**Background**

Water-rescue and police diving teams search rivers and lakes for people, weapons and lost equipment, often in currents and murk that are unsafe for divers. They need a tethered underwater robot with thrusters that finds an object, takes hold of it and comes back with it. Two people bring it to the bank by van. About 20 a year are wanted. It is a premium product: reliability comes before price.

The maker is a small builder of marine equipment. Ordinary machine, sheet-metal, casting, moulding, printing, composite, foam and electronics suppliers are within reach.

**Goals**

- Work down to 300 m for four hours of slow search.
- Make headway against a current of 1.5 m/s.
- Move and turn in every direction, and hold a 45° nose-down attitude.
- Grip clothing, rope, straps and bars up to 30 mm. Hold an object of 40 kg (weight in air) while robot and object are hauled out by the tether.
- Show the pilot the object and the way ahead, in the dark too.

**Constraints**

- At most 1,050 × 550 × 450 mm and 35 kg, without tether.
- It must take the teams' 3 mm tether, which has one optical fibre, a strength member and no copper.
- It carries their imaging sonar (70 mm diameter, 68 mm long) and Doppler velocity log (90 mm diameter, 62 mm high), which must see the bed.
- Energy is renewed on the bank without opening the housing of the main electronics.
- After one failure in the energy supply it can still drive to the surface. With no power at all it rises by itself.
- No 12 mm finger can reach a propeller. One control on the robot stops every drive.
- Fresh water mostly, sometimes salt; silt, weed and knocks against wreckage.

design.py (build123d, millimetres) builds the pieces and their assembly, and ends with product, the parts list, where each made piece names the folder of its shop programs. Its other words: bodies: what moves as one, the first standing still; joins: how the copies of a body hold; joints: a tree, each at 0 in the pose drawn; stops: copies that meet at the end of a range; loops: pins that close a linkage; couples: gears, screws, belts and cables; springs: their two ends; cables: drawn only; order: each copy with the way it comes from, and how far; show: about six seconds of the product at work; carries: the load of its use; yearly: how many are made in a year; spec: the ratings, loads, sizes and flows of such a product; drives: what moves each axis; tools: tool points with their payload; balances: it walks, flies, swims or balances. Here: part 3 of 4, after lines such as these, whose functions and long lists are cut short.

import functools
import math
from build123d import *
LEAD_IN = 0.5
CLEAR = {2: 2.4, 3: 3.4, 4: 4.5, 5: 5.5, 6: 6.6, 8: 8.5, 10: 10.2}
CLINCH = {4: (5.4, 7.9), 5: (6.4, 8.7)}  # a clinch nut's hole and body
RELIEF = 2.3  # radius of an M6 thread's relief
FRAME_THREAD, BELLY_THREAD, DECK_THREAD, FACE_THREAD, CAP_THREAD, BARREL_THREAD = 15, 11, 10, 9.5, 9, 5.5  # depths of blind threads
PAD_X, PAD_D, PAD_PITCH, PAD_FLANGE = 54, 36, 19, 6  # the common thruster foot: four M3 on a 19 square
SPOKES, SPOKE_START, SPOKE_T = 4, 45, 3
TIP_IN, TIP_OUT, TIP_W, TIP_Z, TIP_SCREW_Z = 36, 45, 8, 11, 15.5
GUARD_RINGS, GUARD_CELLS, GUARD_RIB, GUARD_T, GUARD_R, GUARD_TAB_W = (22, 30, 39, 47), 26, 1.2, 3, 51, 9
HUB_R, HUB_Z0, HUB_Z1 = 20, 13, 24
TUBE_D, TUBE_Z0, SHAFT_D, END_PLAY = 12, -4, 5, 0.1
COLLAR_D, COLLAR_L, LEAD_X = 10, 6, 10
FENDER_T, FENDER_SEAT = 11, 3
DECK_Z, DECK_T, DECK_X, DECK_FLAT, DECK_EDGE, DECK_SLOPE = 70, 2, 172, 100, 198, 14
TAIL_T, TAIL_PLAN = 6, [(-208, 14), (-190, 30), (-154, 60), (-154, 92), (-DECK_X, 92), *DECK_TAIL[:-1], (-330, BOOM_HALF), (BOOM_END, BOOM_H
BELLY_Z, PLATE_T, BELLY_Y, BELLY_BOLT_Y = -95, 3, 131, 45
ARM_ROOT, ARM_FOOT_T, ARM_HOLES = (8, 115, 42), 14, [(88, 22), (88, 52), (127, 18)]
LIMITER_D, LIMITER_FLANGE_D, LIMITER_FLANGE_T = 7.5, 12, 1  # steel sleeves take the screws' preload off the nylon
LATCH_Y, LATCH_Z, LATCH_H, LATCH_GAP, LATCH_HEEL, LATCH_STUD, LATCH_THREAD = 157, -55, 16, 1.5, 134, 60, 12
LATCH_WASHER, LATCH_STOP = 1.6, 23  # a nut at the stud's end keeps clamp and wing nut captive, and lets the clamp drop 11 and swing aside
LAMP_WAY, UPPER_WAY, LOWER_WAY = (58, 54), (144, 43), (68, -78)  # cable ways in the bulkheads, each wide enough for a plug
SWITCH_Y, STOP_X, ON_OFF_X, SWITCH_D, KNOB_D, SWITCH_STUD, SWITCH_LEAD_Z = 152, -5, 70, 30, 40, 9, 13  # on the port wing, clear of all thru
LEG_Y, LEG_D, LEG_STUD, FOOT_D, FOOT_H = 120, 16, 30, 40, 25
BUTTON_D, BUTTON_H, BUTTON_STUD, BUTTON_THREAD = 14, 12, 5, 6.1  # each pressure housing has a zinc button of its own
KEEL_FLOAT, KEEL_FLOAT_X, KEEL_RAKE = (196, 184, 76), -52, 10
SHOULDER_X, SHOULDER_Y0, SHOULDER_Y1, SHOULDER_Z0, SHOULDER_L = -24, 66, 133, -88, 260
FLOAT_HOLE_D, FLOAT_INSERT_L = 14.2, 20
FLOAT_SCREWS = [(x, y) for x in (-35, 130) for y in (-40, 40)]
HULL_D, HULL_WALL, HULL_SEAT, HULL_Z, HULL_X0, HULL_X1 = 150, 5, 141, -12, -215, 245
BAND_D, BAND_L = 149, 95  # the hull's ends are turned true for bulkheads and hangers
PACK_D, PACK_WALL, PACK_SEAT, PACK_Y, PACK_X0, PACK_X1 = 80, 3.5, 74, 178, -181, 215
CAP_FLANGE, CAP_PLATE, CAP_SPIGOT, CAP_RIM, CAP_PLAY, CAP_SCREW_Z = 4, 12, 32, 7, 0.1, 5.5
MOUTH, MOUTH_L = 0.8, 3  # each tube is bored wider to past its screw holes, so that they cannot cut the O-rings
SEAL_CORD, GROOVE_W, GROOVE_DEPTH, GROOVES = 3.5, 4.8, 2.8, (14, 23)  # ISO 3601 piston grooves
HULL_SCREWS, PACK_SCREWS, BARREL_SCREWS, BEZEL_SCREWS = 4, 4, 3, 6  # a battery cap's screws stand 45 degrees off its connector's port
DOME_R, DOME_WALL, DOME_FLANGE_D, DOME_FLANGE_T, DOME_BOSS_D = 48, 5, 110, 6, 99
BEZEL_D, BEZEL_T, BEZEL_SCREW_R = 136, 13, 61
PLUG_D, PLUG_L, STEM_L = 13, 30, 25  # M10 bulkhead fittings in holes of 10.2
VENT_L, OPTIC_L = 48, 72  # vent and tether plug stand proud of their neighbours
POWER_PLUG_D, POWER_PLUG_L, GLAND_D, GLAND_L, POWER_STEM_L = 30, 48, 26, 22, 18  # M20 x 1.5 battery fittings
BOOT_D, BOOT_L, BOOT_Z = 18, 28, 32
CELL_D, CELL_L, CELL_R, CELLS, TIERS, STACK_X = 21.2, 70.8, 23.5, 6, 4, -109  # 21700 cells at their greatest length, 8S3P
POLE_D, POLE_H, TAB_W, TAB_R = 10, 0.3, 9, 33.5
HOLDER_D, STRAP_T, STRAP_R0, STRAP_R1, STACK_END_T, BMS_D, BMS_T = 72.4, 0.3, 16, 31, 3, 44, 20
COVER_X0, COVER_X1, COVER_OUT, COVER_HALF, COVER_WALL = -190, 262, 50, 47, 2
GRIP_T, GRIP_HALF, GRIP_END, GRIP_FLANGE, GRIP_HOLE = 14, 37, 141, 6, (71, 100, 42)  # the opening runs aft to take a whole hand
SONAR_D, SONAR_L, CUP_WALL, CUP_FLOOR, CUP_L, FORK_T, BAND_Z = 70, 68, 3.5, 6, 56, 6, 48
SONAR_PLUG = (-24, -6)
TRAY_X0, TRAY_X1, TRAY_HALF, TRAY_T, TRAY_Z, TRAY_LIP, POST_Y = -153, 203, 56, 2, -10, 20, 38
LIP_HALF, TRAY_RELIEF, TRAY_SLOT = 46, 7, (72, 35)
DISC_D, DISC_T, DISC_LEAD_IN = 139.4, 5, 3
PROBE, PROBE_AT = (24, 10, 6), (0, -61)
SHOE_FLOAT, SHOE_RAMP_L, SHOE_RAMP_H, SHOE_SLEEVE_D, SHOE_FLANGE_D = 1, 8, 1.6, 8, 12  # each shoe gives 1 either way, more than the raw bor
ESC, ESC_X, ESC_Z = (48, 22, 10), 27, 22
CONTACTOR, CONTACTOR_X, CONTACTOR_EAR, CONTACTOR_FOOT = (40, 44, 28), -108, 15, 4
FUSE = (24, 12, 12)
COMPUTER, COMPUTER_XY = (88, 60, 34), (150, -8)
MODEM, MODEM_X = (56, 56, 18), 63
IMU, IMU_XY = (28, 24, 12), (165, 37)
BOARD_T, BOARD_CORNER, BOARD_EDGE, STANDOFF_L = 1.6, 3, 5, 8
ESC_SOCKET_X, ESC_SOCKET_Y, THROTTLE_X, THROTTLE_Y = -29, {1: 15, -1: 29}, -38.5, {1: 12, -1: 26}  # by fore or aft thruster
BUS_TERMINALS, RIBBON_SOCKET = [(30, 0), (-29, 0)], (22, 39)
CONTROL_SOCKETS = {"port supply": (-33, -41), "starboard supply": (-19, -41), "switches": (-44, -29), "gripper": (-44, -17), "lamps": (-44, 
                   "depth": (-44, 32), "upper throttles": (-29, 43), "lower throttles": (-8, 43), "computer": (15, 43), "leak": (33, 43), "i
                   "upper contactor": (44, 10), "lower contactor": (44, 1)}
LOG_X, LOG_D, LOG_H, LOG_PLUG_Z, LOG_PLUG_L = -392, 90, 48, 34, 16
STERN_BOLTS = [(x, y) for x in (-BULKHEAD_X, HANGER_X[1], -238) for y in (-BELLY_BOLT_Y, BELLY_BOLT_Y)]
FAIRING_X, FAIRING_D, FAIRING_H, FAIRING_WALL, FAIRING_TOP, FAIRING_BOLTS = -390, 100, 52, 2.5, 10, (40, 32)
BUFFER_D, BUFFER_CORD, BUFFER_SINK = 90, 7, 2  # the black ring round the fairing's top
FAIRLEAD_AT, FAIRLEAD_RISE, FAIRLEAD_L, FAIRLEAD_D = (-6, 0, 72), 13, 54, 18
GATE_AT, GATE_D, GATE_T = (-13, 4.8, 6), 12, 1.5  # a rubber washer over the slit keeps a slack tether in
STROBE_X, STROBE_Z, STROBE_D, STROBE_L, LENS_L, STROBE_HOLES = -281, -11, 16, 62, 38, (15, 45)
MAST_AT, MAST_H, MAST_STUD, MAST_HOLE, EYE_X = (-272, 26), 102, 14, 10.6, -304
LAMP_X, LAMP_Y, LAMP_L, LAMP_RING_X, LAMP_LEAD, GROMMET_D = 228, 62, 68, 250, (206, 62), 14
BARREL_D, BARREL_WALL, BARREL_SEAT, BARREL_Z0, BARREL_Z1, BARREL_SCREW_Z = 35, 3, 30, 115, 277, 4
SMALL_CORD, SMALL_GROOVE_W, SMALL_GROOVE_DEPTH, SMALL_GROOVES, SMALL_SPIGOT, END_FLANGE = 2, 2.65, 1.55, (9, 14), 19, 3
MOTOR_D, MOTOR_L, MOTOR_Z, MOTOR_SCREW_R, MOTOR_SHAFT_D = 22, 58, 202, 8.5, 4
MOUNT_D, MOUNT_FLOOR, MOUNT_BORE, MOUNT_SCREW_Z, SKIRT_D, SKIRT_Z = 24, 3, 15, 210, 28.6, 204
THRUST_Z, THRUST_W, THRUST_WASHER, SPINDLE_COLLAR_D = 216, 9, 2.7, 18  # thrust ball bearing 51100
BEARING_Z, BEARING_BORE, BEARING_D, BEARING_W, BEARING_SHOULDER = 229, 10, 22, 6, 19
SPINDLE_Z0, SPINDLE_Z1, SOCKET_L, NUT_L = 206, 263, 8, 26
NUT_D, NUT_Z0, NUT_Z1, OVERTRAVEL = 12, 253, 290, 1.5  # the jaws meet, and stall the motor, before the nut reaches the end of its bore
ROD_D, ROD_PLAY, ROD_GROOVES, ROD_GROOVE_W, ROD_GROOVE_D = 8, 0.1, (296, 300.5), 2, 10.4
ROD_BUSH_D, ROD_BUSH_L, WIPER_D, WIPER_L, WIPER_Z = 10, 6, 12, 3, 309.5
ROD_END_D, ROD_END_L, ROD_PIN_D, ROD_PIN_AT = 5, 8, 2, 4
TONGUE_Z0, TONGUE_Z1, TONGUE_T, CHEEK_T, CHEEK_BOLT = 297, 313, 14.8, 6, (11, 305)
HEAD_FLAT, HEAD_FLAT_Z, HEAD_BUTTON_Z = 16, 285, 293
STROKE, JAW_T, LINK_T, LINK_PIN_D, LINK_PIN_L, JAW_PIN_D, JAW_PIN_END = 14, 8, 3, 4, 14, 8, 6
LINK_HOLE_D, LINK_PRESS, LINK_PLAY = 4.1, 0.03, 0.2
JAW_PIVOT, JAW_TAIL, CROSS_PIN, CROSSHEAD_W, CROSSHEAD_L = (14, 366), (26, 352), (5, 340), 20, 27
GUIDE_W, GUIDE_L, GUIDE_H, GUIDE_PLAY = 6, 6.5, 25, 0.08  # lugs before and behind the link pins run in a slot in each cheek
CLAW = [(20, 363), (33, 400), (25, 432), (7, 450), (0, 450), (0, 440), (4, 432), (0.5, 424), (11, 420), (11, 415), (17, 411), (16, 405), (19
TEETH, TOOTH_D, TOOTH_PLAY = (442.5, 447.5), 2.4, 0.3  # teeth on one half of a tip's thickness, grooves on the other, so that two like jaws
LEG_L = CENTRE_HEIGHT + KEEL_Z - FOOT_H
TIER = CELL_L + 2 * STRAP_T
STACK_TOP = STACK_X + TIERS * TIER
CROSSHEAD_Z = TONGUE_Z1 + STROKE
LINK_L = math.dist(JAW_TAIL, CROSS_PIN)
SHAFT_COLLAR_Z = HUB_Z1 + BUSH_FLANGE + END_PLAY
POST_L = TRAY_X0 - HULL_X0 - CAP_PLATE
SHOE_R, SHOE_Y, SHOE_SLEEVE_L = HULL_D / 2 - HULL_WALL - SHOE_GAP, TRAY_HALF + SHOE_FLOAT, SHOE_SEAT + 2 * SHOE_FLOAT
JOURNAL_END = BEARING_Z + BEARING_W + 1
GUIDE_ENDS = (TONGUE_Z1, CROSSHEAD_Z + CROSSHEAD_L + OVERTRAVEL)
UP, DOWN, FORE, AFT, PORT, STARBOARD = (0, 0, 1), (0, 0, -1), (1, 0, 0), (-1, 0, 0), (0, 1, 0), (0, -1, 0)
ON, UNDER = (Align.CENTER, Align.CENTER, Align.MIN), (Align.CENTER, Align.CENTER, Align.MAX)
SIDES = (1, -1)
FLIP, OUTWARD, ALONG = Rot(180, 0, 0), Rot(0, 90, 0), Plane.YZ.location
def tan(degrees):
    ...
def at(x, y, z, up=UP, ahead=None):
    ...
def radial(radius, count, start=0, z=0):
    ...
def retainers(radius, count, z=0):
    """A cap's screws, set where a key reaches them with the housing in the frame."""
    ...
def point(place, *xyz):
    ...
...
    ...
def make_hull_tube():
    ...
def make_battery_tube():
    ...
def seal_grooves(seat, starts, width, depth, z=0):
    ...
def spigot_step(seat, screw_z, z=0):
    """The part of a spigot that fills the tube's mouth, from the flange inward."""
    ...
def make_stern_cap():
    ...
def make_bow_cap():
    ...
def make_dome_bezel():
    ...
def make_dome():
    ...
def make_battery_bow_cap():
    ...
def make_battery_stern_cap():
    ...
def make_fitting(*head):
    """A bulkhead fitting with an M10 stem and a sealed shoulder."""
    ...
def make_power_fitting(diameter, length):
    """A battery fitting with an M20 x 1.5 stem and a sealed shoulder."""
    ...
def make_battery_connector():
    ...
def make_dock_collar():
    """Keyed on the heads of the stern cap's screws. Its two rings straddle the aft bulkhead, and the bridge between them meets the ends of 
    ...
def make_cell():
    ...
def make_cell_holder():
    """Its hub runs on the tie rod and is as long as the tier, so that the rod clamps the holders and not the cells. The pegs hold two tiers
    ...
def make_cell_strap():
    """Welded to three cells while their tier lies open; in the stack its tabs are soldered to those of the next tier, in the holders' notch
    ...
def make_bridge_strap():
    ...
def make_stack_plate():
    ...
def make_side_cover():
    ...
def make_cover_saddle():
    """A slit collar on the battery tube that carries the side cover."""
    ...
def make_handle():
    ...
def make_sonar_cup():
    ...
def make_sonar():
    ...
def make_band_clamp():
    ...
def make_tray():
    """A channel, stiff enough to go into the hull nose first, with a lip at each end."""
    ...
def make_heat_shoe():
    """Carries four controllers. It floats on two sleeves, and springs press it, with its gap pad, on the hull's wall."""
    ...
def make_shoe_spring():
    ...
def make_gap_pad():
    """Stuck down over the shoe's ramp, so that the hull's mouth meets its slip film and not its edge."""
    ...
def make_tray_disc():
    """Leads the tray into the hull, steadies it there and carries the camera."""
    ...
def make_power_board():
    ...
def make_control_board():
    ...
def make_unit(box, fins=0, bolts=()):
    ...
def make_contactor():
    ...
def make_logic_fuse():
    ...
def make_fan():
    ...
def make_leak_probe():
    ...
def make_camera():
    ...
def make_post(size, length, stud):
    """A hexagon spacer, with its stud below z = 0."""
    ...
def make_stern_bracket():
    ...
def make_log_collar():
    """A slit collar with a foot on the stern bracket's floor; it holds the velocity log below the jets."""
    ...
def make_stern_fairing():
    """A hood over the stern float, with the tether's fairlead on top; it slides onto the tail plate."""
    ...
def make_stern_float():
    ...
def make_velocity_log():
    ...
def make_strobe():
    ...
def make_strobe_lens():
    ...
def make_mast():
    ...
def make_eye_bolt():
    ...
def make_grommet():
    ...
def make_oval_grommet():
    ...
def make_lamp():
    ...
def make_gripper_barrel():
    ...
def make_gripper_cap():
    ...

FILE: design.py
def make_gripper_head():
    with BuildPart() as part:
        r, spigot, skirt, inner = BARREL_D / 2, (BARREL_SEAT - CAP_PLAY) / 2, SKIRT_D / 2, BARREL_Z1 - SMALL_SPIGOT
        turned((0, SKIRT_Z), (skirt - LEAD_IN, SKIRT_Z), (skirt, SKIRT_Z + LEAD_IN), (skirt, inner - 2), (spigot, inner), *reversed(spigot_step(BARREL_SEAT, BARREL_SCREW_Z, BARREL_Z1)), (r, BARREL_Z1), (r, TONGUE_Z1), (0, TONGUE_Z1))
        seal_grooves(BARREL_SEAT, SMALL_GROOVES, SMALL_GROOVE_W, SMALL_GROOVE_DEPTH, BARREL_Z1)
        floor = NUT_Z1 + OVERTRAVEL
        turned((0, SKIRT_Z), *head_bore(), (NUT_D / 2, floor - 0.6), (NUT_D / 2 - 0.1, floor - 0.6), (NUT_D / 2 - 0.1, floor), ((ROD_D + ROD_PLAY) / 2, floor), *reversed(gland_bore()), (0, TONGUE_Z1), mode=Mode.SUBTRACT)
        drilled([Pos(0, 0, z + ROD_GROOVE_W / 2) for z in ROD_GROOVES], ROD_GROOVE_D, ROD_GROOVE_W)
        with Locations((HEAD_FLAT, 0, HEAD_FLAT_Z)):
            Box(BARREL_D, BARREL_D, BARREL_D, align=(Align.MIN, Align.CENTER, Align.MIN), mode=Mode.SUBTRACT)
        tapped([HEAD_BUTTON], 4, BUTTON_THREAD)
        with Locations(*((0, s * (TONGUE_T + BARREL_D) / 2, TONGUE_Z0) for s in SIDES)):
            Box(2 * BARREL_D, BARREL_D, BARREL_D, align=ON, mode=Mode.SUBTRACT)
        drilled([Plane.XZ.location * hole * Pos(0, 0, r) for hole in CHEEK_BOLTS], CLEAR[4], BARREL_D)
        tapped(retainers(BARREL_SEAT / 2 + MOUTH, BARREL_SCREWS, BARREL_Z1 - BARREL_SCREW_Z), 3, BARREL_THREAD)
        drilled(MOUNT_SCREWS, 4, 4)
    return part.part


def head_bore():
    """Seats for the motor mount and both bearings, and the lead-in for the nut."""
    mount, seat, shoulder = MOUNT_D / 2, BEARING_D / 2, BEARING_Z + BEARING_W
    return [(mount + LEAD_IN, SKIRT_Z), (mount, SKIRT_Z + LEAD_IN), (mount, BEARING_Z), (seat + 0.3, BEARING_Z), (seat, BEARING_Z + 0.3), (seat, shoulder),
            (BEARING_SHOULDER / 2, shoulder), (BEARING_SHOULDER / 2, shoulder + 3), (NUT_D / 2 + 0.7, shoulder + 3), (NUT_D / 2, shoulder + 5)]


def gland_bore():
    """Seats for the wiper and the rod's bush, and the lead-in for its seals."""
    wiper, bush, rod, floor = WIPER_D / 2, ROD_BUSH_D / 2, (ROD_D + ROD_PLAY) / 2, WIPER_Z - ROD_BUSH_L
    return [(wiper + 0.3, TONGUE_Z1), (wiper, TONGUE_Z1 - 0.3), (wiper, WIPER_Z), (bush + 0.3, WIPER_Z), (bush, WIPER_Z - 0.3), (bush, floor), (rod + 0.3, floor), (rod, floor - 0.3)]


def make_motor_mount():
    with BuildPart() as part:
        r, length = MOUNT_D / 2 - 0.03, THRUST_Z - MOTOR_Z
        turned((6, 0), (r, 0), (r, length - LEAD_IN), (r - LEAD_IN, length), (MOUNT_BORE / 2, length), (MOUNT_BORE / 2, MOUNT_FLOOR), (6, MOUNT_FLOOR))
        drilled([Pos(0, 0, length) * hole for hole in MOTOR_HOLES], 4, length - MOUNT_FLOOR)
        with Locations(*MOTOR_HOLES):
            Hole(CLEAR[2] / 2)
        drilled(MOUNT_HOLES, 4.1, 6)  # for the head's set screws, and to reach the spindle's
    return part.part


def make_gear_motor():
    with BuildPart() as part:
        r, bore = MOTOR_D / 2, MOTOR_SHAFT_D / 2 + 0.03
        turned((0, -MOTOR_L), (r, -MOTOR_L), (r, 0), (5.98, 0), (5.98, 2), (bore, 2), (bore, -8), (0, -8))
        drilled(MOTOR_HOLES, 2, 4)
    return part.part


def make_gear_motor_shaft():
    with BuildPart() as part:
        with Locations((0, 0, -8)):
            Cylinder(MOTOR_SHAFT_D / 2, 19, align=ON)
        with Locations((MOTOR_SHAFT_D / 2, 0, 4)):
            Box(1, MOTOR_SHAFT_D, 8, align=ON, mode=Mode.SUBTRACT)
    return part.part


def make_spindle():
    """The M6 lead screw, with a collar between its two bearings and a socket for the motor's shaft."""
    with BuildPart() as part:
        r, collar, back = BEARING_BORE / 2 + 0.005, SPINDLE_COLLAR_D / 2, THRUST_Z + THRUST_W  # m5
        turned((0, SPINDLE_Z0), (r - LEAD_IN, SPINDLE_Z0), (r, SPINDLE_Z0 + LEAD_IN), (r, back), (collar, back), (collar, BEARING_Z - 1), (6.25, BEARING_Z - 1), (6.25, BEARING_Z), (r, BEARING_Z), (r, JOURNAL_END - LEAD_IN),
               (r - LEAD_IN, JOURNAL_END), (RELIEF, JOURNAL_END), (RELIEF, JOURNAL_END + 2), (3, JOURNAL_END + 2), (3, SPINDLE_Z1 - 0.7), (RELIEF, SPINDLE_Z1), (0, SPINDLE_Z1))
        turned((0, SPINDLE_Z0), (MOTOR_SHAFT_D / 2, SPINDLE_Z0), (MOTOR_SHAFT_D / 2, SPINDLE_Z0 + SOCKET_L), (1.9, SPINDLE_Z0 + SOCKET_L), (1.9, SPINDLE_Z0 + SOCKET_L + 1), (0, SPINDLE_Z0 + SOCKET_L + 1 + 1.9 * tan(31)), mode=Mode.SUBTRACT)
        drilled(radial(r, 1, 0, MOUNT_SCREW_Z), 3, 2 * r)
    return part.part


def make_drive_nut():
    """Runs in grease on the dry side of the seals."""
    with BuildPart() as part:
        r, bore = NUT_D / 2 - 0.03, ROD_END_D / 2
        turned((bore, NUT_Z0), (r - LEAD_IN, NUT_Z0), (r, NUT_Z0 + LEAD_IN), (r, NUT_Z1 - 1), (r - LEAD_IN, NUT_Z1), (bore, NUT_Z1))
        drilled([at(0, 0, NUT_Z0, DOWN)], 6, NUT_L)
        drilled([NUT_PIN], ROD_PIN_D, NUT_D)
    return part.part


def make_push_rod():
    with BuildPart() as part:
        rod, end = ROD_D / 2 - 0.02, ROD_END_D / 2 - 0.03
        tip = [(rod, -1), (rod - 0.3, 0), (end, 0), (end, ROD_END_L - LEAD_IN), (end - LEAD_IN, ROD_END_L), (0, ROD_END_L)]
        turned(*((r, NUT_Z1 - z) for r, z in reversed(tip)), *((r, CROSSHEAD_Z + z) for r, z in tip))
        drilled([ROD_PIN, NUT_PIN], ROD_PIN_D, NUT_D)
    return part.part


def make_crosshead():
    with BuildPart() as part:
        with Locations((0, CROSSHEAD_Z + CROSSHEAD_L / 2)):
            Box(CROSSHEAD_W, CROSSHEAD_L, JAW_T)
            with GridLocations(0, CROSSHEAD_L - GUIDE_L, 1, 2):
                Box(GUIDE_W - GUIDE_PLAY, GUIDE_L, GUIDE_H)
        with Locations(*((s * CROSS_PIN[0], CROSS_PIN[1]) for s in SIDES)):
            Hole(LINK_HOLE_D / 2)
        blind([ROD_HOLE], ROD_END_D, ROD_END_L + 1)
        drilled([CROSSHEAD_PIN], ROD_PIN_D, CROSSHEAD_W)
    return part.part


def make_jaw():
    with BuildPart() as part:
        with BuildSketch() as side:
            Polygon(*CLAW, align=None)
            fillet([corner for corner in side.vertices() if corner.X > JAW_PIVOT[0] + 8], 25)
            SlotCenterPoint(tuple((a + b) / 2 for a, b in zip(JAW_PIVOT, JAW_TAIL)), JAW_TAIL, 10)
            with Locations(JAW_PIVOT):
                Circle(8)
        extrude(amount=JAW_T / 2, both=True)
        with Locations(JAW_PIVOT):
            Hole(JAW_PIN_D / 2)
        with Locations(*((0, y, TOOTH_PLAY) for y in TEETH)):
            Cylinder(TOOTH_D / 2, JAW_T / 2 - TOOTH_PLAY, align=ON)
        drilled([Pos(0, y, 0) for y in TEETH], TOOTH_D + 2 * TOOTH_PLAY, JAW_T / 2)
        with Locations(JAW_TAIL):
            Hole(LINK_HOLE_D / 2)
    return part.part


def make_jaw_link():
    with BuildPart() as part:
        with BuildSketch():
            SlotCenterPoint((LINK_L / 2, 0), (LINK_L, 0), 9)
            with Locations((0, 0), (LINK_L, 0)):
                Circle((LINK_PIN_D - LINK_PRESS) / 2, mode=Mode.SUBTRACT)
        extrude(amount=LINK_T / 2, both=True)
    return part.part


def make_gripper_cheek():
    """Carries the jaw pins, guides the crosshead, and covers the link pins over their whole travel, so that none can work out."""
    with BuildPart() as part:
        half = [(BARREL_D / 2, TONGUE_Z0 + 0.5), (JAW_TAIL[0] + 5, JAW_TAIL[1]), (JAW_PIVOT[0] + 8, JAW_PIVOT[1] + 10)]
        extrude(outline([*half, *((-x, y) for x, y in reversed(half))], radius=4), CHEEK_T / 2, both=True)
        with BuildSketch():
            SlotCenterPoint((0, sum(GUIDE_ENDS) / 2), (0, GUIDE_ENDS[1]), GUIDE_W)
        extrude(amount=CHEEK_T, both=True, mode=Mode.SUBTRACT)
        with Locations(*CHEEK_BOLTS):
            Hole(CLEAR[4] / 2)
        with Locations(*((s * JAW_PIVOT[0], JAW_PIVOT[1]) for s in SIDES)):
            Hole(JAW_PIN_END / 2)
    return part.part


def make_jaw_pin():
    with BuildPart() as part:
        end, body = JAW_PIN_END / 2 + 0.015, JAW_PIN_D / 2 - 0.025
        half = [(0, TONGUE_T / 2 + CHEEK_T), (end - 0.3, TONGUE_T / 2 + CHEEK_T), (end, TONGUE_T / 2 + CHEEK_T - 0.3), (end, TONGUE_T / 2), (body, TONGUE_T / 2)]
        turned(*half, *((r, -z) for r, z in reversed(half)))
    return part.part


def make_jaw_spacer():
    return make_ring(14, JAW_PIN_D + 0.4, LINK_T)


# ---------------------------------------------------------------- standard parts
CAP_HEAD = {2: 3.8, 3: 5.5, 4: 7, 5: 8.5}
KEY = {2: 1.5, 3: 2.5, 4: 3, 5: 4}
NUT_FLATS = {3: 5.5, 4: 7, 5: 8, 6: 10, 8: 13, 10: 16}


def key_socket(flats, top, depth):
    with BuildSketch(Plane.XY.offset(top)) as sketch:
        RegularPolygon(flats / 2, 6, major_radius=False)
    extrude(sketch.sketch, -depth, mode=Mode.SUBTRACT)

@functools.cache
def cap_screw(size, length):
    with BuildPart() as part:
        Cylinder(size / 2, length, align=UNDER)
        Cylinder(CAP_HEAD[size] / 2, size, align=ON)
        key_socket(KEY[size], size, 0.55 * size)
    return part.part


@functools.cache
def button_screw(size, length):
    with BuildPart() as part:
        turned((0, -length), (size / 2, -length), (size / 2, 0), (0.95 * size, 0), (0.87 * size, 0.22 * size), (0.4 * size, 0.55 * size), (0, 0.55 * size))
        key_socket(0.6 * size, 0.55 * size, 0.35 * size)
    return part.part


@functools.cache
def tapping_screw(length):
    with BuildPart() as part:
        turned((0, -length), (0.3, -length), (1.45, 2.3 - length), (1.45, 0), (2.75, 0), (2.75, 1.4), (1.8, 2.4), (0, 2.4))
        key_socket(2, 2.4, 1.3)
    return part.part


@functools.cache
def set_screw(length, size=3):
    with BuildPart() as part:
        Cylinder(size / 2, length, align=UNDER)
        key_socket(size / 2, 0, 0.4 * size)
    return part.part


@functools.cache
def nut(size, height):
    with BuildPart() as part:
        with BuildSketch():
            RegularPolygon(NUT_FLATS[size] / 2, 6, major_radius=False)
            Circle(size / 2, mode=Mode.SUBTRACT)
        extrude(amount=height)
    return part.part


@functools.cache
def insert(size, length, outside=None):
    with BuildPart() as part:
        Cylinder((outside or size + 1) / 2, length, align=UNDER)
        Hole(size / 2)
    return part.part


@functools.cache
def clinch_nut(size):
    with BuildPart() as part:
        shank, body = (diameter / 2 for diameter in CLINCH[size])
        turned((size / 2, -0.9), (shank, -0.9), (shank, 0), (body, 0), (body, 2), (size / 2, 2))
    return part.part


@functools.cache
def o_ring(bore, cord):
    with BuildPart() as part:
        Torus((bore + cord) / 2, cord / 2)
    return part.part


@functools.cache
def rod(diameter, length, align=ON):
    with BuildPart() as part:
        Cylinder(diameter / 2, length, align=align)
    return part.part


def make_wing_nut():
    with BuildPart() as part:
        turned((0, 0), (6, 0), (4.8, 7.8), (0, 7.8))
        for s in SIDES:
            extrude(outline([(s * x, z) for x, z in ((4, 2.8), (5.5, 2.8), (11.7, 7.8), (15, 13.8), (10.2, 15.6), (4, 7.8))], Plane.XZ), 1.2, both=True)
        Hole(3)
    return part.part


def make_sleeve(size, diameter, flange, length):
    with BuildPart() as part:
        bore, r = CLEAR[size] / 2, diameter / 2
        turned((bore, -length), (r - 0.3, -length), (r, 1 - length), (r, 0), (flange / 2, 0), (flange / 2, LIMITER_FLANGE_T), (bore, LIMITER_FLANGE_T))
    return part.part


# ---------------------------------------------------------------- assembly
if __name__ == "__main__":
    nozzle, motor_base, nose_cone, tail_cone, guard, fender = make_nozzle(), make_motor_base(), make_nose_cone(), make_tail_cone(), make_guard(), make_fender()
    right_propeller, left_propeller, right_arm, left_arm = make_right_propeller(), make_left_propeller(), make_right_arm(), make_left_arm()
    stator, rotor, bush, shaft_collar = make_stator(), make_rotor(), make_bush(), make_shaft_collar()
    cradle, yoke, leg, trim_weight, tube_clamp, shoulder_float, lamp = make_cradle(), make_yoke(), make_leg(), make_trim_weight(), make_tube_clamp(), make_shoulder_float(), make_lamp()
    battery_tube, battery_bow_cap, battery_stern_cap, handle = make_battery_tube(), make_battery_bow_cap(), make_battery_stern_cap(), make_handle()
    cell_holder, cell_strap, bridge_strap, stack_plate, manager = make_cell_holder(), make_cell_strap(), make_bridge_strap(), make_stack_plate(), make_ring(BMS_D, CLEAR[5], BMS_T)
    hanger, side_cover, cover_saddle, controller = make_hanger(), make_side_cover(), make_cover_saddle(), make_unit(ESC, bolts=ESC_HOLES)
    battery_clamp, wing_nut, dock_collar, button_anode, oval_grommet = make_battery_clamp(), make_wing_nut(), make_dock_collar(), make_button_anode(), make_oval_grommet()
    limiter, shoe_sleeve = make_sleeve(5, LIMITER_D + 0.04, LIMITER_FLANGE_D, ARM_FOOT_T), make_sleeve(4, SHOE_SLEEVE_D, SHOE_FLANGE_D, SHOE_SLEEVE_L)
    cell, cell_ring, heat_shoe, power_board = make_cell(), make_ring(CELL_D, POLE_D + 1, POLE_H), make_heat_shoe(), make_power_board()
    connector, tether_connector = (make_fitting((PLUG_D / 2, 6), (PLUG_D / 2, length - 10), (PLUG_D / 2 - 1.5, length)) for length in (PLUG_L, OPTIC_L))
    vent_plug = make_fitting((5, 6), (5, VENT_L - 16), (7, VENT_L - 15), (7, VENT_L))
    tray_post, standoff = make_post(4, POST_L, 7), make_ring(4.2, 3, STANDOFF_L)
    jaw, jaw_link, jaw_pin, jaw_spacer, gripper_cheek = make_jaw(), make_jaw_link(), make_jaw_pin(), make_jaw_spacer(), make_gripper_cheek()
    with BuildPart() as foot:
        turned((0, -FOOT_H), (FOOT_D / 2 - 3, -FOOT_H), (FOOT_D / 2, 3 - FOOT_H), (FOOT_D / 2 - 5, 0), (3, 0), (3, 12), (0, 12))
    lift = lambda z: Pos(0, 0, z)
    seal_middles = [lift(-z - GROOVE_W / 2) for z in GROOVES]
    link_z = JAW_T / 2 + LINK_PLAY + LINK_T / 2

    assembly = Compound(children=[
        KEEL * make_belly_plate(),  # Belly plate-1
        *[place * cradle for place in BULKHEADS],  # Cradle
        *[place * yoke for place in BULKHEADS],  # Yoke
        *[place * hanger for place in HANGERS],  # Hanger
        TAIL * make_tail_plate(),  # Tail plate-1
        DECK * make_deck(),  # Deck-1
        KEEL * make_port_skid(),  # Port skid-1
        KEEL * make_starboard_skid(),  # Starboard skid-1
        WEIGHTS[0] * trim_weight,  # Trim weight-1
        *[place * make_anode() for place in ANODES],  # Anode
        *[place * hole * lift(PLATE_T) * FLIP * leg for place in BULKHEADS for hole in LEG_HOLES],  # Leg
        *[place * hole * lift((LEG_STUD + PLATE_T) / 2) * rod(6, LEG_STUD, UNDER) for place in BULKHEADS for hole in LEG_HOLES],  # Leg stud
        *[place * hole * lift(PLATE_T + LEG_L) * FLIP * foot.part for place in BULKHEADS for hole in LEG_HOLES],  # Foot
        *[KEEL * Pos(x, y, PLATE_T) * clinch_nut(5) for x, y in BELLY_NUTS],  # Belly nut
        *[DECK * place * clinch_nut(5) for place in DECK_NUTS],  # Deck nut
        *[BULKHEADS[0] * hole * lift(PLATE_T) * button_screw(5, 12) for hole in BELLY_HOLES],  # Belly screw
        *[KEEL * Pos(x, s * y, -PLATE_T) * FLIP * button_screw(5, 10) for s in SIDES for x, y in SKID_BOLTS],  # Skid screw
        *[place * hole * lift(PLATE_T) * button_screw(5, 12) for place in WEIGHTS + ANODES for hole in WEIGHT_HOLES],  # Rail screw
        *[place * seat * cap_screw(5, 70) for place in BULKHEADS for seat in CLAMP_SEATS],  # Yoke screw
        *[hole * lift(DECK_T) * button_screw(4, 10) for hole in DECK_SCREWS],  # Deck screw
        *[hole * lift(DECK_T + TAIL_T) * button_screw(4, 16) for hole in TAIL_SCREWS],  # Tail screw
        *[place * battery_clamp for place in LATCHES],  # Battery clamp
        *[place * LATCH_HOLES[0] * lift(LATCH_STUD - LATCH_THREAD + 1.5) * rod(6, LATCH_STUD, UNDER) for place in LATCHES],  # Clamp stud
        *[place * LATCH_SEAT * make_ring(12, 6.4, LATCH_WASHER) for place in LATCHES],  # Clamp washer
        *[place * LATCH_SEAT * lift(LATCH_WASHER) * wing_nut for place in LATCHES],  # Wing nut
        *[place * LATCH_SEAT * lift(LATCH_STOP) * nut(6, 7) for place in LATCHES],  # Keeper nut
        STOP * make_stop_switch(),  # Stop switch-1
        ON_OFF * make_power_switch(),  # Power switch-1
        *[DECK * hole * FLIP * nut(10, 5) for hole in SWITCH_HOLES],  # Switch nut
        DECK * SWITCH_GUARD * make_switch_guard(),  # Switch guard-1
        *[DECK * SWITCH_GUARD * seat * cap_screw(5, 14) for seat in WELL_BOLTS],  # Switch guard screw

        FLOAT * make_top_float(),  # Top float-1
        DECK * lift(DECK_T) * make_float_trim(),  # Float trim-1
        *[FLOAT * Pos(x, y) * FLIP * insert(5, FLOAT_INSERT_L, 14) for x, y in FLOAT_SCREWS],  # Float insert
        *[DECK * Pos(x, y) * FLIP * button_screw(5, 25) for x, y in FLOAT_SCREWS],  # Float screw
        *[CENTRE * Pos(SHOULDER_X, 0, 0) * Rot(0, 0, 90 - 90 * s) * shoulder_float for s in SIDES],  # Shoulder float
        KEEL * Pos(KEEL_FLOAT_X, 0, -KEEL_FLOAT[2] / 2) * FLIP * make_keel_float(),  # Keel float-1
        TAIL * Pos(MAST_AT) * make_mast(),  # Mast-1
        DECK * Pos(MAST_AT) * FLIP * nut(10, 5),  # Mast nut-1
        TAIL * Pos(EYE_X, 0) * make_eye_bolt(),  # Tether eye-1
        DECK * Pos(EYE_X, 0) * FLIP * nut(8, 4),  # Eye nut-1
        *[place * lift(LAMP_X) * lamp for place in LAMPS],  # Lamp
        *[DECK * Pos(hole) * make_grommet() for hole in both_sides([LAMP_LEAD])],  # Grommet
        *[DECK * slot * oval_grommet for slot in LEAD_SLOTS],  # Oval grommet
        *[place * tube_clamp for place in TUBE_CLAMPS],  # Tube clamp
        *[place * hole * cap_screw(5, 14) for place in TUBE_CLAMPS[:3] for hole in RING_HOLES],  # Clamp screw
        *[TUBE_CLAMPS[3] * hole * cap_screw(5, 20) for hole in RING_HOLES],  # Hanger screw

        *[place * nozzle for place in THRUSTERS],  # Nozzle
        *[place * motor_base for place in THRUSTERS],  # Motor base
        *[place * stator for place in THRUSTERS],  # Thruster stator
        *[place * rotor for place in THRUSTERS],  # Thruster rotor
        *[place * end * bush for place in THRUSTERS for end in (lift(HUB_Z1), lift(TUBE_Z0) * FLIP)],  # Sleeve bearing
        *[place * lift(SHAFT_COLLAR_Z) * shaft_collar for place in THRUSTERS],  # Shaft collar
        *[place * hole * set_screw(3) for place in THRUSTERS for hole in radial(COLLAR_D / 2, 1, 180, SHAFT_COLLAR_Z + COLLAR_L / 2)],  # Collar screw
        *[place * right_propeller for place in THRUSTERS[:4]],  # Right propeller
        *[place * left_propeller for place in THRUSTERS[4:]],  # Left propeller
        *[place * hole * button_screw(3, 6) for place in THRUSTERS for hole in PROP_SCREWS],  # Propeller screw
        *[place * nose_cone for place in THRUSTERS],  # Nose cone
        *[place * hole * tapping_screw(13) for place in THRUSTERS for hole in NOSE_SCREWS],  # Nose screw
        *[place * tail_cone for place in THRUSTERS],  # Tail cone
        *[place * end * guard for place in THRUSTERS for end in (Pos(), FLIP)],  # Guard
        *[place * Rot(0, 0, FENDER_ANGLE[hand]) * fender for place, hand in zip(THRUSTERS, HANDS)],  # Fender
        *[place * hole * tapping_screw(13) for place, hand in zip(THRUSTERS, HANDS) for s in SIDES for hole in radial(GUARD_R, SPOKES, FENDER_ANGLE[hand], s * TIP_SCREW_Z)[1:]],  # Guard screw
        *[place * hole * tapping_screw(16) for place, hand in zip(THRUSTERS, HANDS) for s in SIDES for hole in radial(GUARD_R + FENDER_SEAT, 1, FENDER_ANGLE[hand], s * TIP_SCREW_Z)],  # Fender screw
        *[place * hole * insert(3, 5) for place in THRUSTERS for hole in PAD_HOLES],  # Pad insert
        *[place * hole * lift(PAD_FLANGE + 1) * cap_screw(3, 12) for place in THRUSTERS for hole in PAD_HOLES],  # Pad screw
        *[place * right_arm for place in ARMS[:4]],  # Right arm
        *[place * left_arm for place in ARMS[4:]],  # Left arm
        *[place * at(ARM_FOOT_T, hand * y, z, FORE) * limiter for place, hand in zip(ARMS, HANDS) for y, z in ARM_HOLES],  # Arm sleeve
        *[place * at(ARM_FOOT_T + LIMITER_FLANGE_T, hand * y, z, FORE) * cap_screw(5, 25) for place, hand in zip(ARMS, HANDS) for y, z in ARM_HOLES],  # Arm screw

        HULL * lift(HULL_X0) * make_hull_tube(),  # Hull tube-1
        BOW_CAP * make_bow_cap(),  # Bow cap-1
        STERN_CAP * make_stern_cap(),  # Stern cap-1
        *[end * seal * o_ring(135, SEAL_CORD) for end in HULL_ENDS for seal in seal_middles],  # Hull seal
        *[end * hole * button_screw(4, 10) for end in HULL_ENDS for hole in retainers(BAND_D / 2, HULL_SCREWS, -CAP_SCREW_Z)],  # Hull screw
        BOW_CAP * lift(CAP_FLANGE + GROOVE_DEPTH / 2) * o_ring(DOME_BOSS_D, SEAL_CORD),  # Dome seal-1
        BOW_CAP * lift(CAP_FLANGE + GROOVE_DEPTH) * make_dome(),  # Dome-1
        BOW_CAP * lift(CAP_FLANGE) * make_dome_bezel(),  # Dome bezel-1
        *[BOW_CAP * hole * lift(BEZEL_T) * cap_screw(4, 20) for hole in BEZEL_HOLES],  # Bezel screw
        *[STERN_CAP * PORTS[k] * connector for k in THRUSTER_PORTS.values()],  # Hull connector
        STERN_CAP * PORTS[TETHER_PORT] * tether_connector,  # Tether connector-1
        STERN_CAP * PORTS[MAST_PORT] * connector,  # Antenna connector-1
        STERN_CAP * PORTS[SONAR_PORT] * connector,  # Sonar connector-1
        STERN_CAP * PORTS[LOG_PORT] * connector,  # Log connector-1
        STERN_CAP * PORTS[LAMP_PORT] * connector,  # Lighting connector-1
        STERN_CAP * PORTS[SWITCH_PORT] * connector,  # Deck connector-1
        STERN_CAP * PORTS[GRIPPER_PORT] * connector,  # Gripper connector-2
        *[STERN_CAP * port * make_power_fitting(GLAND_D, GLAND_L) for port in POWER_PORTS],  # Power gland
        *[STERN_CAP * place * button_anode for place in HULL_BUTTONS],  # Button anode
        STERN_CAP * PORTS[DEPTH_PORT] * make_fitting((8, 8)),  # Depth sensor-1
        STERN_CAP * PORTS[VENT_PORT] * vent_plug,  # Vent plug-1
        *[STERN_CAP * port * lift(-CAP_FLANGE - CAP_PLATE) * FLIP * nut(10, 5) for port in SMALL_PORTS],  # Hull port nut

        *[STERN_CAP * hole * tray_post for hole in POST_HOLES],  # Tray post
        TRAY * make_tray(),  # Tray-1
        *[STERN_CAP * hole * lift(POST_L + TRAY_T) * cap_screw(4, 10) for hole in POST_HOLES],  # Tray screw
        DISC * make_tray_disc(),  # Tray disc-1
        *[TRAY * hole * lift(DISC_T) * cap_screw(4, 10) for hole in LIP_HOLES],  # Disc screw
        *[TRAY * place * clinch_nut(4) for place in TRAY_NUTS],  # Tray nut
        DISC * CAMERA_AT * make_camera(),  # Camera-1
        *[DISC * seat * cap_screw(3, 12) for seat in CAMERA_SCREWS],  # Camera screw
        HULL * Pos(*PROBE_AT, TRAY_X1) * make_leak_probe(),  # Leak probe-1
        HULL * Pos(*PROBE_AT, TRAY_X1 + DISC_T) * button_screw(3, 10),  # Probe screw-1
        *[TRAY * Pos(slot) * oval_grommet for slot in both_sides([TRAY_SLOT])],  # Oval grommet
        *[TRAY * place * heat_shoe for place in SHOES.values()],  # Heat shoe
        *[TRAY * place * make_gap_pad() for place in SHOES.values()],  # Gap pad
        *[TRAY * place * make_shoe_spring() for place in SHOE_SPRINGS],  # Shoe spring
        *[TRAY * place * lift(SHOE_SLEEVE_L) * shoe_sleeve for place in SHOE_GUIDES],  # Shoe sleeve
        *[TRAY * place * lift(SHOE_SLEEVE_L + LIMITER_FLANGE_T) * button_screw(4, 12) for place in SHOE_GUIDES],  # Shoe screw
        *[place * controller for place in ESCS],  # Motor controller
        *[place * hole * lift(ESC[2]) * button_screw(3, 16) for place in ESCS for hole in ESC_HOLES],  # Controller screw
        *[TRAY * place * make_contactor() for place in CONTACTORS.values()],  # Main contactor
        *[TRAY * CONTACTORS[1] * hole * cap_screw(4, 16) for hole in CONTACTOR_HOLES],  # Contactor screw
        *[TRAY * CONTACTORS[-1] * hole * nut(4, 5) for hole in CONTACTOR_HOLES],  # Contactor nut
        *[TRAY * place * FUSE_AT * make_logic_fuse() for place in CONTACTORS.values()],  # Logic fuse
        TRAY * COMPUTER_AT * make_unit(COMPUTER, fins=9),  # Vision computer-1
        TRAY * MODEM_AT * make_unit(MODEM, bolts=MODEM_HOLES),  # Fibre converter-1
        *[TRAY * MODEM_AT * hole * lift(MODEM[2]) * button_screw(3, 25) for hole in MODEM_HOLES],  # Converter screw
        TRAY * IMU_AT * make_unit(IMU),  # Inertial unit-1
        TRAY * FAN_AT * make_fan(),  # Fan-1
        *[TRAY * hole * lift(TRAY_T) * button_screw(3, 6) for hole in UNIT_SCREWS],  # Unit screw
        *[TRAY * place * power_board for place in POWER_AT.values()],  # Power board
        TRAY * CONTROL_AT * make_control_board(),  # Control board-1
        *[TRAY * hole * lift(-STANDOFF_L) * standoff for hole in STANDOFFS],  # Board standoff
        *[TRAY * hole * lift(BOARD_T) * button_screw(3, 6) for hole in BOARD_SCREWS],  # Board screw

        *[pack * lift(PACK_X0) * battery_tube for pack in PACKS],  # Battery tube
        *[end * battery_bow_cap for end in PACK_BOWS],  # Battery bow cap
        *[end * battery_stern_cap for end in PACK_STERNS],  # Battery stern cap
        *[end * seal * o_ring(68, SEAL_CORD) for end in PACK_BOWS + PACK_STERNS for seal in seal_middles],  # Battery seal
        *[end * hole * cap_screw(4, 10) for end in PACK_BOWS + PACK_STERNS for hole in retainers(PACK_D / 2, PACK_SCREWS, -CAP_SCREW_Z)],  # Battery cap screw
        *[place * dock_collar for place in DOCKS],  # Dock collar
        *[place * make_battery_connector() for place in PACK_PLUGS],  # Battery connector
        *[end * PACK_VENT * vent_plug for end in PACK_STERNS],  # Vent plug
        *[end * PACK_VENT * lift(-CAP_FLANGE - CAP_PLATE) * FLIP * nut(10, 5) for end in PACK_STERNS],  # Battery port nut
        *[end * PACK_BUTTON * button_anode for end in PACK_STERNS],  # Button anode
        *[pack * lift(PACK_X0 + CAP_PLATE - 8) * FLIP * rod(5, 365, UNDER) for pack in PACKS],  # Tie rod
        *[pack * end * nut(5, 6.2) for pack in PACKS for end in (lift(STACK_X - STACK_END_T - BMS_T) * FLIP, lift(STACK_TOP + STACK_END_T))],  # Tie nut
        *[pack * lift(STACK_X - STACK_END_T - BMS_T) * manager for pack in PACKS],  # Battery manager
        *[pack * lift(z) * stack_plate for pack in PACKS for z in (STACK_X - STACK_END_T, STACK_TOP)],  # Stack plate
        *[tier * cell_holder for tier in TIER_PLACES],  # Cell holder
        *[tier * place * cell for tier in TIER_PLACES for place in CELL_PLACES],  # Cell
        *[tier * place * lift(CELL_L / 2 - POLE_H) * cell_ring for tier in TIER_PLACES for place in CELL_PLACES],  # Insulating ring
        *[pack * place * cell_strap for pack in PACKS for place in STRAP_PLACES],  # Cell strap
        *[pack * lift(STACK_TOP - STRAP_T) * bridge_strap for pack in PACKS],  # Bridge strap
        *[end * lift(CAP_FLANGE) * handle for end in PACK_BOWS],  # Handle
        *[end * hole * lift(CAP_FLANGE + GRIP_FLANGE) * cap_screw(5, 14) for end in PACK_BOWS for hole in GRIP_HOLES],  # Handle screw
        *[place * cover_saddle for place in SADDLES],  # Cover saddle
        *[place * PINCH[1] * insert(4, 6) for place in LUGS[:len(SADDLES)]],  # Pinch insert
        *[place * PINCH[0] * cap_screw(4, 16) for place in LUGS],  # Pinch screw
        *[place * hole * insert(5, 8) for place in SADDLES for hole in SADDLE_HOLES],  # Cover insert
        *[place * side_cover for place in COVERS],  # Side cover
        *[place * hole * lift(COVER_WALL) * make_ring(11, 5, 1.5) for place in SADDLES for hole in SADDLE_HOLES],  # Cover washer
        *[place * hole * lift(COVER_WALL + 1.5) * button_screw(5, 12) for place in SADDLES for hole in SADDLE_HOLES],  # Cover screw
        SONAR * make_sonar_cup(),  # Sonar cup-1
        SONAR * lift(CUP_FLOOR) * make_sonar(),  # Sonar-1
        *[SONAR * hole * cap_screw(4, 14) for hole in SONAR_HOLES],  # Sonar screw
        SONAR * lift(BAND_Z) * make_band_clamp(),  # Band clamp-1
        *[SONAR_GRIP * hole * cap_screw(5, 35) for hole in FORK_HOLES],  # Fork screw
        *[SONAR_GRIP * hole * lift(-GRIP_T - 2 * FORK_T) * FLIP * nut(5, 6.2) for hole in FORK_HOLES],  # Fork nut

        CENTRE * make_stern_bracket(),  # Stern bracket-1
        *[KEEL * Pos(x, y, -PLATE_T) * FLIP * button_screw(5, 16) for x, y in STERN_BOLTS[:4]],  # Stern screw
        *[KEEL * Pos(x, y, -PLATE_T) * FLIP * button_screw(5, 10) for x, y in STERN_BOLTS[4:]],  # Bracket screw
        LOG * make_log_collar(),  # Log collar-1
        *[LOG * hole * lift(PLATE_T) * button_screw(5, 20) for hole in COLLAR_HOLES],  # Log collar screw
        LOG * LUG_HOLES[0] * cap_screw(5, 25),  # Lug screw-1
        LOG * make_velocity_log(),  # Velocity log-1
        FAIRING * make_stern_fairing(),  # Stern fairing-1
        *[TAIL * hole * lift(FAIRING_TOP) * button_screw(4, 16) for hole in BOOM_HOLES],  # Fairing screw
        FAIRING * make_stern_float(),  # Stern float-1
        FAIRING * BUFFER * o_ring(BUFFER_D, BUFFER_CORD),  # Buffer ring-1
        FAIRING * GATE * make_ring(GATE_D, 3, GATE_T),  # Fairlead washer-1
        FAIRING * GATE * lift(GATE_T) * tapping_screw(6.5),  # Fairlead screw-1

        CENTRE * STROBE * make_strobe(),  # Strobe-1
        CENTRE * STROBE * lift(STROBE_L) * make_strobe_lens(),  # Strobe lens-1
        *[CENTRE * STROBE * hole * lift(PLATE_T) * button_screw(3, 10) for hole in STROBE_SCREWS],  # Strobe screw

        GRIPPER * lift(BARREL_Z0) * make_gripper_barrel(),  # Gripper barrel-1
        GRIPPER * make_gripper_head(),  # Gripper head-1
        GRIPPER_END * make_gripper_cap(),  # Gripper cap-1
        GRIPPER_END * lift(END_FLANGE) * connector,  # Gripper connector-1
        *[end * lift(-z - SMALL_GROOVE_W / 2) * o_ring(26.5, SMALL_CORD) for end in GRIPPER_ENDS for z in SMALL_GROOVES],  # Barrel seal
        *[end * hole * button_screw(3, 6) for end in GRIPPER_ENDS for hole in retainers(BARREL_D / 2, BARREL_SCREWS, -BARREL_SCREW_Z)],  # Barrel screw
        GRIPPER * lift(MOTOR_Z) * make_gear_motor(),  # Gear motor-1
        GRIPPER * lift(MOTOR_Z) * make_gear_motor_shaft(),  # Gear motor shaft-1
        GRIPPER * lift(MOTOR_Z) * make_motor_mount(),  # Motor mount-1
        *[GRIPPER * hole * lift(MOTOR_Z + MOUNT_FLOOR) * cap_screw(2, 6) for hole in MOTOR_HOLES],  # Motor screw
        *[GRIPPER * hole * set_screw(6, 4) for hole in MOUNT_SCREWS],  # Mount screw
        GRIPPER * make_spindle(),  # Spindle-1
        GRIPPER * Pos(MOTOR_SHAFT_D / 2 + 2.5, 0, MOUNT_SCREW_Z) * OUTWARD * set_screw(3),  # Spindle screw-1
        GRIPPER * lift(BEARING_Z) * make_ring(13.8, BEARING_BORE, BEARING_W),  # Bearing inner ring-1
        GRIPPER * lift(BEARING_Z) * make_ring(BEARING_D, 14.2, BEARING_W),  # Bearing outer ring-1
        GRIPPER * lift(THRUST_Z) * make_ring(MOUNT_D, BEARING_BORE + 1, THRUST_WASHER),  # Thrust bearing seat-1
        GRIPPER * lift(THRUST_Z + THRUST_WASHER) * make_ring(MOUNT_D - 0.4, BEARING_BORE, THRUST_W - THRUST_WASHER),  # Thrust bearing runner-1
        GRIPPER * make_drive_nut(),  # Drive nut-1
        GRIPPER * NUT_PIN * lift(-1) * FLIP * make_ring(ROD_PIN_D + 0.04, 1.2, NUT_D - 2),  # Nut pin-1
        GRIPPER * make_push_rod(),  # Push rod-1
        *[GRIPPER * lift(z) * o_ring(ROD_D, 1.5) for z in ROD_GROOVES],  # Rod seal
        GRIPPER * lift(WIPER_Z - ROD_BUSH_L) * make_ring(ROD_BUSH_D + 0.04, ROD_D + 0.02, ROD_BUSH_L),  # Rod bush-1
        GRIPPER * lift(WIPER_Z) * make_ring(WIPER_D + 0.04, ROD_D - 0.04, WIPER_L),  # Rod wiper-1
        GRIPPER * HEAD_BUTTON * button_anode,  # Button anode-5
        JAWS[0] * make_crosshead(),  # Crosshead-1
        JAWS[0] * CROSSHEAD_PIN * FLIP * make_ring(ROD_PIN_D + 0.04, 1.2, CROSSHEAD_W),  # Rod pin-1
        *[place * jaw for place in JAWS],  # Jaw
        *[place * LINK * lift(s * link_z) * jaw_link for place in JAWS for s in SIDES],  # Jaw link
        *[place * Pos(*pin, -LINK_PIN_L / 2) * rod(LINK_PIN_D, LINK_PIN_L) for place in JAWS for pin in (CROSS_PIN, JAW_TAIL)],  # Link pin
        *[place * Pos(JAW_PIVOT) * jaw_pin for place in JAWS],  # Jaw pin
        *[place * Pos(*JAW_PIVOT, s * link_z - LINK_T / 2) * jaw_spacer for place in JAWS for s in SIDES],  # Jaw spacer
        *[JAWS[0] * lift(s * (TONGUE_T + CHEEK_T) / 2) * gripper_cheek for s in SIDES],  # Gripper cheek
        *[JAWS[0] * hole * lift(-TONGUE_T / 2 - CHEEK_T) * FLIP * cap_screw(4, 35) for hole in CHEEK_BOLTS],  # Cheek screw
        *[JAWS[0] * hole * lift(TONGUE_T / 2 + CHEEK_T) * nut(4, 5) for hole in CHEEK_BOLTS],  # Cheek nut
    ])


# ---------------------------------------------------------------- cables
def lead(diameter, *corners, finish="black rubber", bend=3.4):
    """A cable along straight runs in vehicle sizes, with bends of so many diameters' radius."""
    corners = [Vector(corner) + CENTRE.position for corner in corners]
    runs = [(b - a).normalized() for a, b in zip(corners, corners[1:])]
    through = [["frame", corners[0], runs[0]]]
    for corner, before, after in zip(corners[1:], runs, runs[1:]):
        reach = bend * diameter * tan(before.get_angle(after) / 2)
        through += [["frame", corner - before * reach, before], ["frame", corner + after * reach, after]]
    return {"d": diameter, "finish": finish, "through": [*through, ["frame", corners[-1], runs[-1]]]}


def spot(place, *xyz):
    return point(place, *xyz) - CENTRE.position


def to_plug(port, run, length=PLUG_L):
    return [spot(STERN_CAP * PORTS[port], 0, 0, length + z) for z in (run, 0)]


def from_stem(port, run, x=0, length=STEM_L):
    start = spot(STERN_CAP * PORTS[port], 0, 0, -length) + (0, x, 0)
    return [start, start + (run, 0, 0)]


def to_socket(name, run):
    return [spot(TRAY * CONTROL_AT, *CONTROL_SOCKETS[name], BOARD_T + z) for z in (run, 0)]


def to_power_board(level, place, run):
    return [spot(TRAY * POWER_AT[level], *place, BOARD_T + z) for z in (run, 0)]


def through_tray(side, x, y, above, below):
    """Down through one of the tray's grommets."""
    return [spot(TRAY, TRAY_SLOT[0] + x, side * (TRAY_SLOT[1] + y), z) for z in (above, -below)]


THRUSTER_WAYS = {  # by (fore or aft, upper or lower): the run out of the nose cone, the corners on the port side, the run into the plug
    (1, 1): (95, [(116, 142, 43), (-225, 141, 43), (-266, 60, 38)], 21),
    (-1, 1): (52, [(-188, 100, 96), (-284, 62, 62)], 35),
    (1, -1): (52, [(190, 110, -90), (190, 71, -75), (-276, 71, -75)], 27),
    (-1, -1): (52, [(-190, 110, -90), (-228, 66, -60), (-290, 72, -28)], 46),
}
POLES = ((1, "red plastic"), (-1, "black plastic"))


def thruster_leads(corner, thruster, controller):
    sx, sy, sz = corner
    run, way, last = THRUSTER_WAYS[sx, sz]
    on_case = lambda x, rise, z=0: spot(controller, x, 0, ESC[2] + rise) + (0, 0, sz * z)
    return [
        lead(5, spot(thruster, LEAD_X, 0, HUB_Z0), spot(thruster, LEAD_X, 0, 35.5), spot(thruster, run, 0, 35.5), *((x, sy * y, z) for x, y, z in way), *to_plug(THRUSTER_PORTS[corner], last)),
        lead(4, *from_stem(THRUSTER_PORTS[corner], 10), on_case(-26, 8), on_case(-10, 0), finish="blue plastic"),
        lead(4, on_case(2, 0, 5), on_case(10, 12 + 4 * sx, 14), *to_power_board(sz, (ESC_SOCKET_X, sy * sz * ESC_SOCKET_Y[sx]), 30), finish="red plastic"),
        lead(1.2, on_case(10, 0, -5), on_case(18, 6 + sx, -5), *to_power_board(sz, (THROTTLE_X, sy * sz * THROTTLE_Y[sx]), 13), finish="white plastic"),
    ]


def battery_leads(side, pack, plug):
    """The port pack feeds the upper contactor and power board, the starboard pack the lower ones."""
    port, contactor = BATTERY_PORTS[side], TRAY * CONTACTORS[side]
    leads = [lead(13, *(spot(plug, BOOT_L + x, 0, BOOT_Z) for x in (0, 28)), (-294, side * 88, 44), *to_plug(port, 56, GLAND_L), bend=3.1)]
    for tier, angle, side_step in [(TIERS, 0, 0), *((tier, s * 60, 1.5 * (tier - 2)) for tier in range(1, TIERS) for s in SIDES)]:  # a balance lead to each strap
        way, z = pack * Rot(0, 0, angle), STACK_X + tier * TIER - STRAP_T / 2
        leads.append(lead(1, *(spot(way, r, side_step, z) for r, z in ((BMS_D / 2, STACK_X - 10), (STRAP_R1 + 4, STACK_X - 10), (STRAP_R1 + 4, z), (STRAP_R1, z))), finish="white plastic"))
    for (pole, colour), terminal in zip(POLES, BUS_TERMINALS):
        stem, length = spot(plug, 0, 0, -POWER_STEM_L) + (0, 2.6 * pole, 0), CONTACTOR[0] / 2
        leads += [
            lead(5, stem, (STACK_X - STACK_END_T - BMS_T, stem.Y + 2 * pole, stem.Z), finish=colour),
            lead(5, spot(pack, 0, BMS_D / 2 * pole, STACK_X - 21), *(spot(pack, 0, (CELL_R + 3) * pole, STACK_X - x) for x in (10, 0)), finish=colour),
            lead(5, *from_stem(port, 13, 2.6 * pole, POWER_STEM_L), *(spot(contactor, -length - x, 12 + 4 * pole * side, 23) for x in (32, 0)), finish=colour),
            lead(5, *(spot(contactor, length + x, 7 * pole, 23) for x in (0, 14)), *to_power_board(side, terminal, 34 + 3 * pole), finish=colour, bend=3.1),
        ]
    return leads


def under_tray(port, name, y):
    return lead(3, *from_stem(port, 12), (-155, y, -68), (50, y, -68), *to_socket(name, 28), finish="grey plastic")


# Rails. Battery: two 8S3P packs of 28.8 V (33.6 V full), 15 Ah and 75 A, never in parallel. Each: BMS 75 A with 80 A fuse -> 80 A connector -> 2 x 8 mm2 -> gland -> its own contactor of 100 A.
#   Contactor -> power board (85 A terminals, shunt, suppressors) -> 20 A fuse and XT30 -> 25 A controller -> 20 A hull connector -> three phases. Braking current goes back into the pack.
# Logic: 28.8 V, 5 A. A 7.5 A fuse on each contactor's battery terminal -> 1 mm2 -> a diode each on the control board -> the transistor that the power switch works; with that off, nothing is fed.
#   The control board makes 12 V 2 A (computer, and through it camera and fibre converter) and 5 V 2 A (processor, inertial unit, depth sensor, fan), and reads each pack's voltage and current.
#   Lamps (28.8 V 1 A, switched), sonar (0.7 A, Ethernet) and velocity log (0.2 A, RS-232) have a fuse each, so that a flooded lead leaves the rest running.
# Drives: 28.8 V, 1.2 A, logic -> 2 A fuse -> the stop switch's closed contact -> both contactors' inputs and the gripper's 12 V 2 A converter and H-bridge. Stop, or a cut lead, takes the power from all nine drives.
#   Each contactor's input (51 mA) returns through a transistor of its own, which the processor holds on only once the pilot has armed it. Switching on, the watchdog's reset, lost commands and a stop disarm both;
#   the pilot, a leak or a current that doesn't follow the throttles opens either bus alone.
#   The processor reads this rail and the gripper's current: it ends a stroke at 1.6 A, and has 1.9 A to back out with.
# Signals: control board -> a ribbon to each power board -> a header and lead for each controller. Tether: fibre -> optical connector -> pigtail -> fibre converter.
CABLES = [
    *(cable for parts in zip(CORNERS, THRUSTERS, ESCS) for cable in thruster_leads(*parts)),
    *(cable for parts in zip(SIDES, PACKS, PACK_PLUGS) for cable in battery_leads(*parts)),
    lead(3, (-850, 0, -118), (-700, 0, -14), (-630, 0, 26), (-562, 0, 58), (-500, 0, 81), *(spot(FAIRING * FAIRLEAD, 0, 0, z) for z in (-45, FAIRLEAD_L + 18)), (-268, 50, 120), (-280, 66, 52), (-338, 68, 60), *to_plug(TETHER_PORT, 36, OPTIC_L), finish="yellow plastic", bend=8),
    lead(2, *(spot(FAIRING * FAIRLEAD, 2.5, 0, z) for z in (-30, FAIRLEAD_L + 4)), spot(TAIL, EYE_X - 13, 0, 30), finish="white plastic"),  # the tether's grip takes the pull off the fibre abaft the fairlead
    lead(7, *(spot(FAIRING * FAIRLEAD, 0, 0, FAIRLEAD_L + z) for z in (2, 14)), finish="grey plastic"),  # the grip's ferrule
    lead(6, *(spot(SONAR, *SONAR_PLUG, CUP_FLOOR - PLUG_L - z) for z in (0, 58)), (248, -236, -3), (212, -237, 17), (187, -235, 56), (192, -188, 53), (198, -149, 43), (-245, -149, 43), (-326, -72, 50), *to_plug(SONAR_PORT, 68)),
    lead(6, *(spot(LOG, LOG_D / 2 + LOG_PLUG_L + x, 0, LOG_PLUG_Z) for x in (0, 22)), *to_plug(LOG_PORT, 48)),
    lead(5, *(spot(GRIPPER_END, 0, 0, END_FLANGE + PLUG_L + z) for z in (0, 22)), (60, 64, -81), (-285, 64, -81), *to_plug(GRIPPER_PORT, 36)),
    lead(3, *(spot(TAIL, *MAST_AT, -MAST_STUD - z) for z in (0, 42)), (-272, 2, 14), *to_plug(MAST_PORT, 25)),
    lead(9, *to_plug(LAMP_PORT, 40)),  # the moulded splice of both lamps' leads
    *(lead(4, spot(lamp, 0, 0, LAMP_X), spot(lamp, 0, 0, LAMP_LEAD[0]), (LAMP_LEAD[0], s * 60, LAMP_WAY[1]), (-235, s * 60, LAMP_WAY[1]), (-262, s * 42, 48), (-312, s * 30, 40),
           *(corner + (0, 2.1 * s, 0) for corner in to_plug(LAMP_PORT, 24, PLUG_L + 40))) for s, lamp in zip(SIDES, LAMPS)),
    lead(4, spot(STOP, SWITCH_D / 2, 0, SWITCH_LEAD_Z), spot(ON_OFF, -SWITCH_D / 2, 0, SWITCH_LEAD_Z)),
    lead(4, spot(ON_OFF, SWITCH_D / 2, 0, SWITCH_LEAD_Z), spot(ON_OFF, 62, -5, SWITCH_LEAD_Z), (132, 149, 42), (-245, 149, 43), (-326, 72, 46), *to_plug(SWITCH_PORT, 68), bend=3.1),
    *(lead(1.5, spot(GRIPPER_END, 2 * s, 0, END_FLANGE - STEM_L), spot(GRIPPER, 5 * s, 0, MOTOR_Z - MOTOR_L)) for s in SIDES),
    *(under_tray(*way) for way in ((SWITCH_PORT, "switches", 26), (GRIPPER_PORT, "gripper", 21), (LAMP_PORT, "lamps", 12), (SONAR_PORT, "sonar", -12), (LOG_PORT, "log", -21), (DEPTH_PORT, "depth", -26))),
    lead(3, *from_stem(MAST_PORT, 12), (-150, -4, 42), (90, -4, 42), spot(TRAY * COMPUTER_AT, -24, 3, COMPUTER[2])),
    lead(2, *from_stem(TETHER_PORT, 170), (56, 38, 30), spot(TRAY * MODEM_AT, 0, -38, 14), spot(TRAY * MODEM_AT, 22, -MODEM[1] / 2, 14), finish="yellow plastic", bend=8),
    lead(3, spot(TRAY * COMPUTER_AT, -COMPUTER[0] / 2, 22, 24), *through_tray(1, 0, 5, 26, 15), spot(TRAY * MODEM_AT, 9, -MODEM[1] / 2, 9), finish="blue plastic"),
    lead(3, *(spot(DISC * CAMERA_AT, 0, 13, -z) for z in (0, 22)), (200, 0, 24), spot(TRAY * COMPUTER_AT, COMPUTER[0] / 2, 8, COMPUTER[2] - 2)),
    lead(4, *(spot(TRAY * CONTACTORS[1] * FUSE_AT, FUSE[0] / 2 + x, 0, 6) for x in (0, 12)), (-50, 20, 30), *through_tray(1, 9, -3, 48, 34), *to_socket("port supply", 24), finish="red plastic", bend=3),
    lead(4, *(spot(TRAY * CONTACTORS[-1] * FUSE_AT, FUSE[0] / 2 + x, 0, 6) for x in (0, 12)), (-60, 14, -74), (60, 16, -73), *to_socket("starboard supply", 26), finish="red plastic"),
    lead(1.5, *(spot(TRAY * CONTACTORS[1], 10, -16, CONTACTOR[2] + z) for z in (0, 22)), *through_tray(-1, -10, 2, 48, 36), *to_socket("upper contactor", 30), finish="white plastic"),
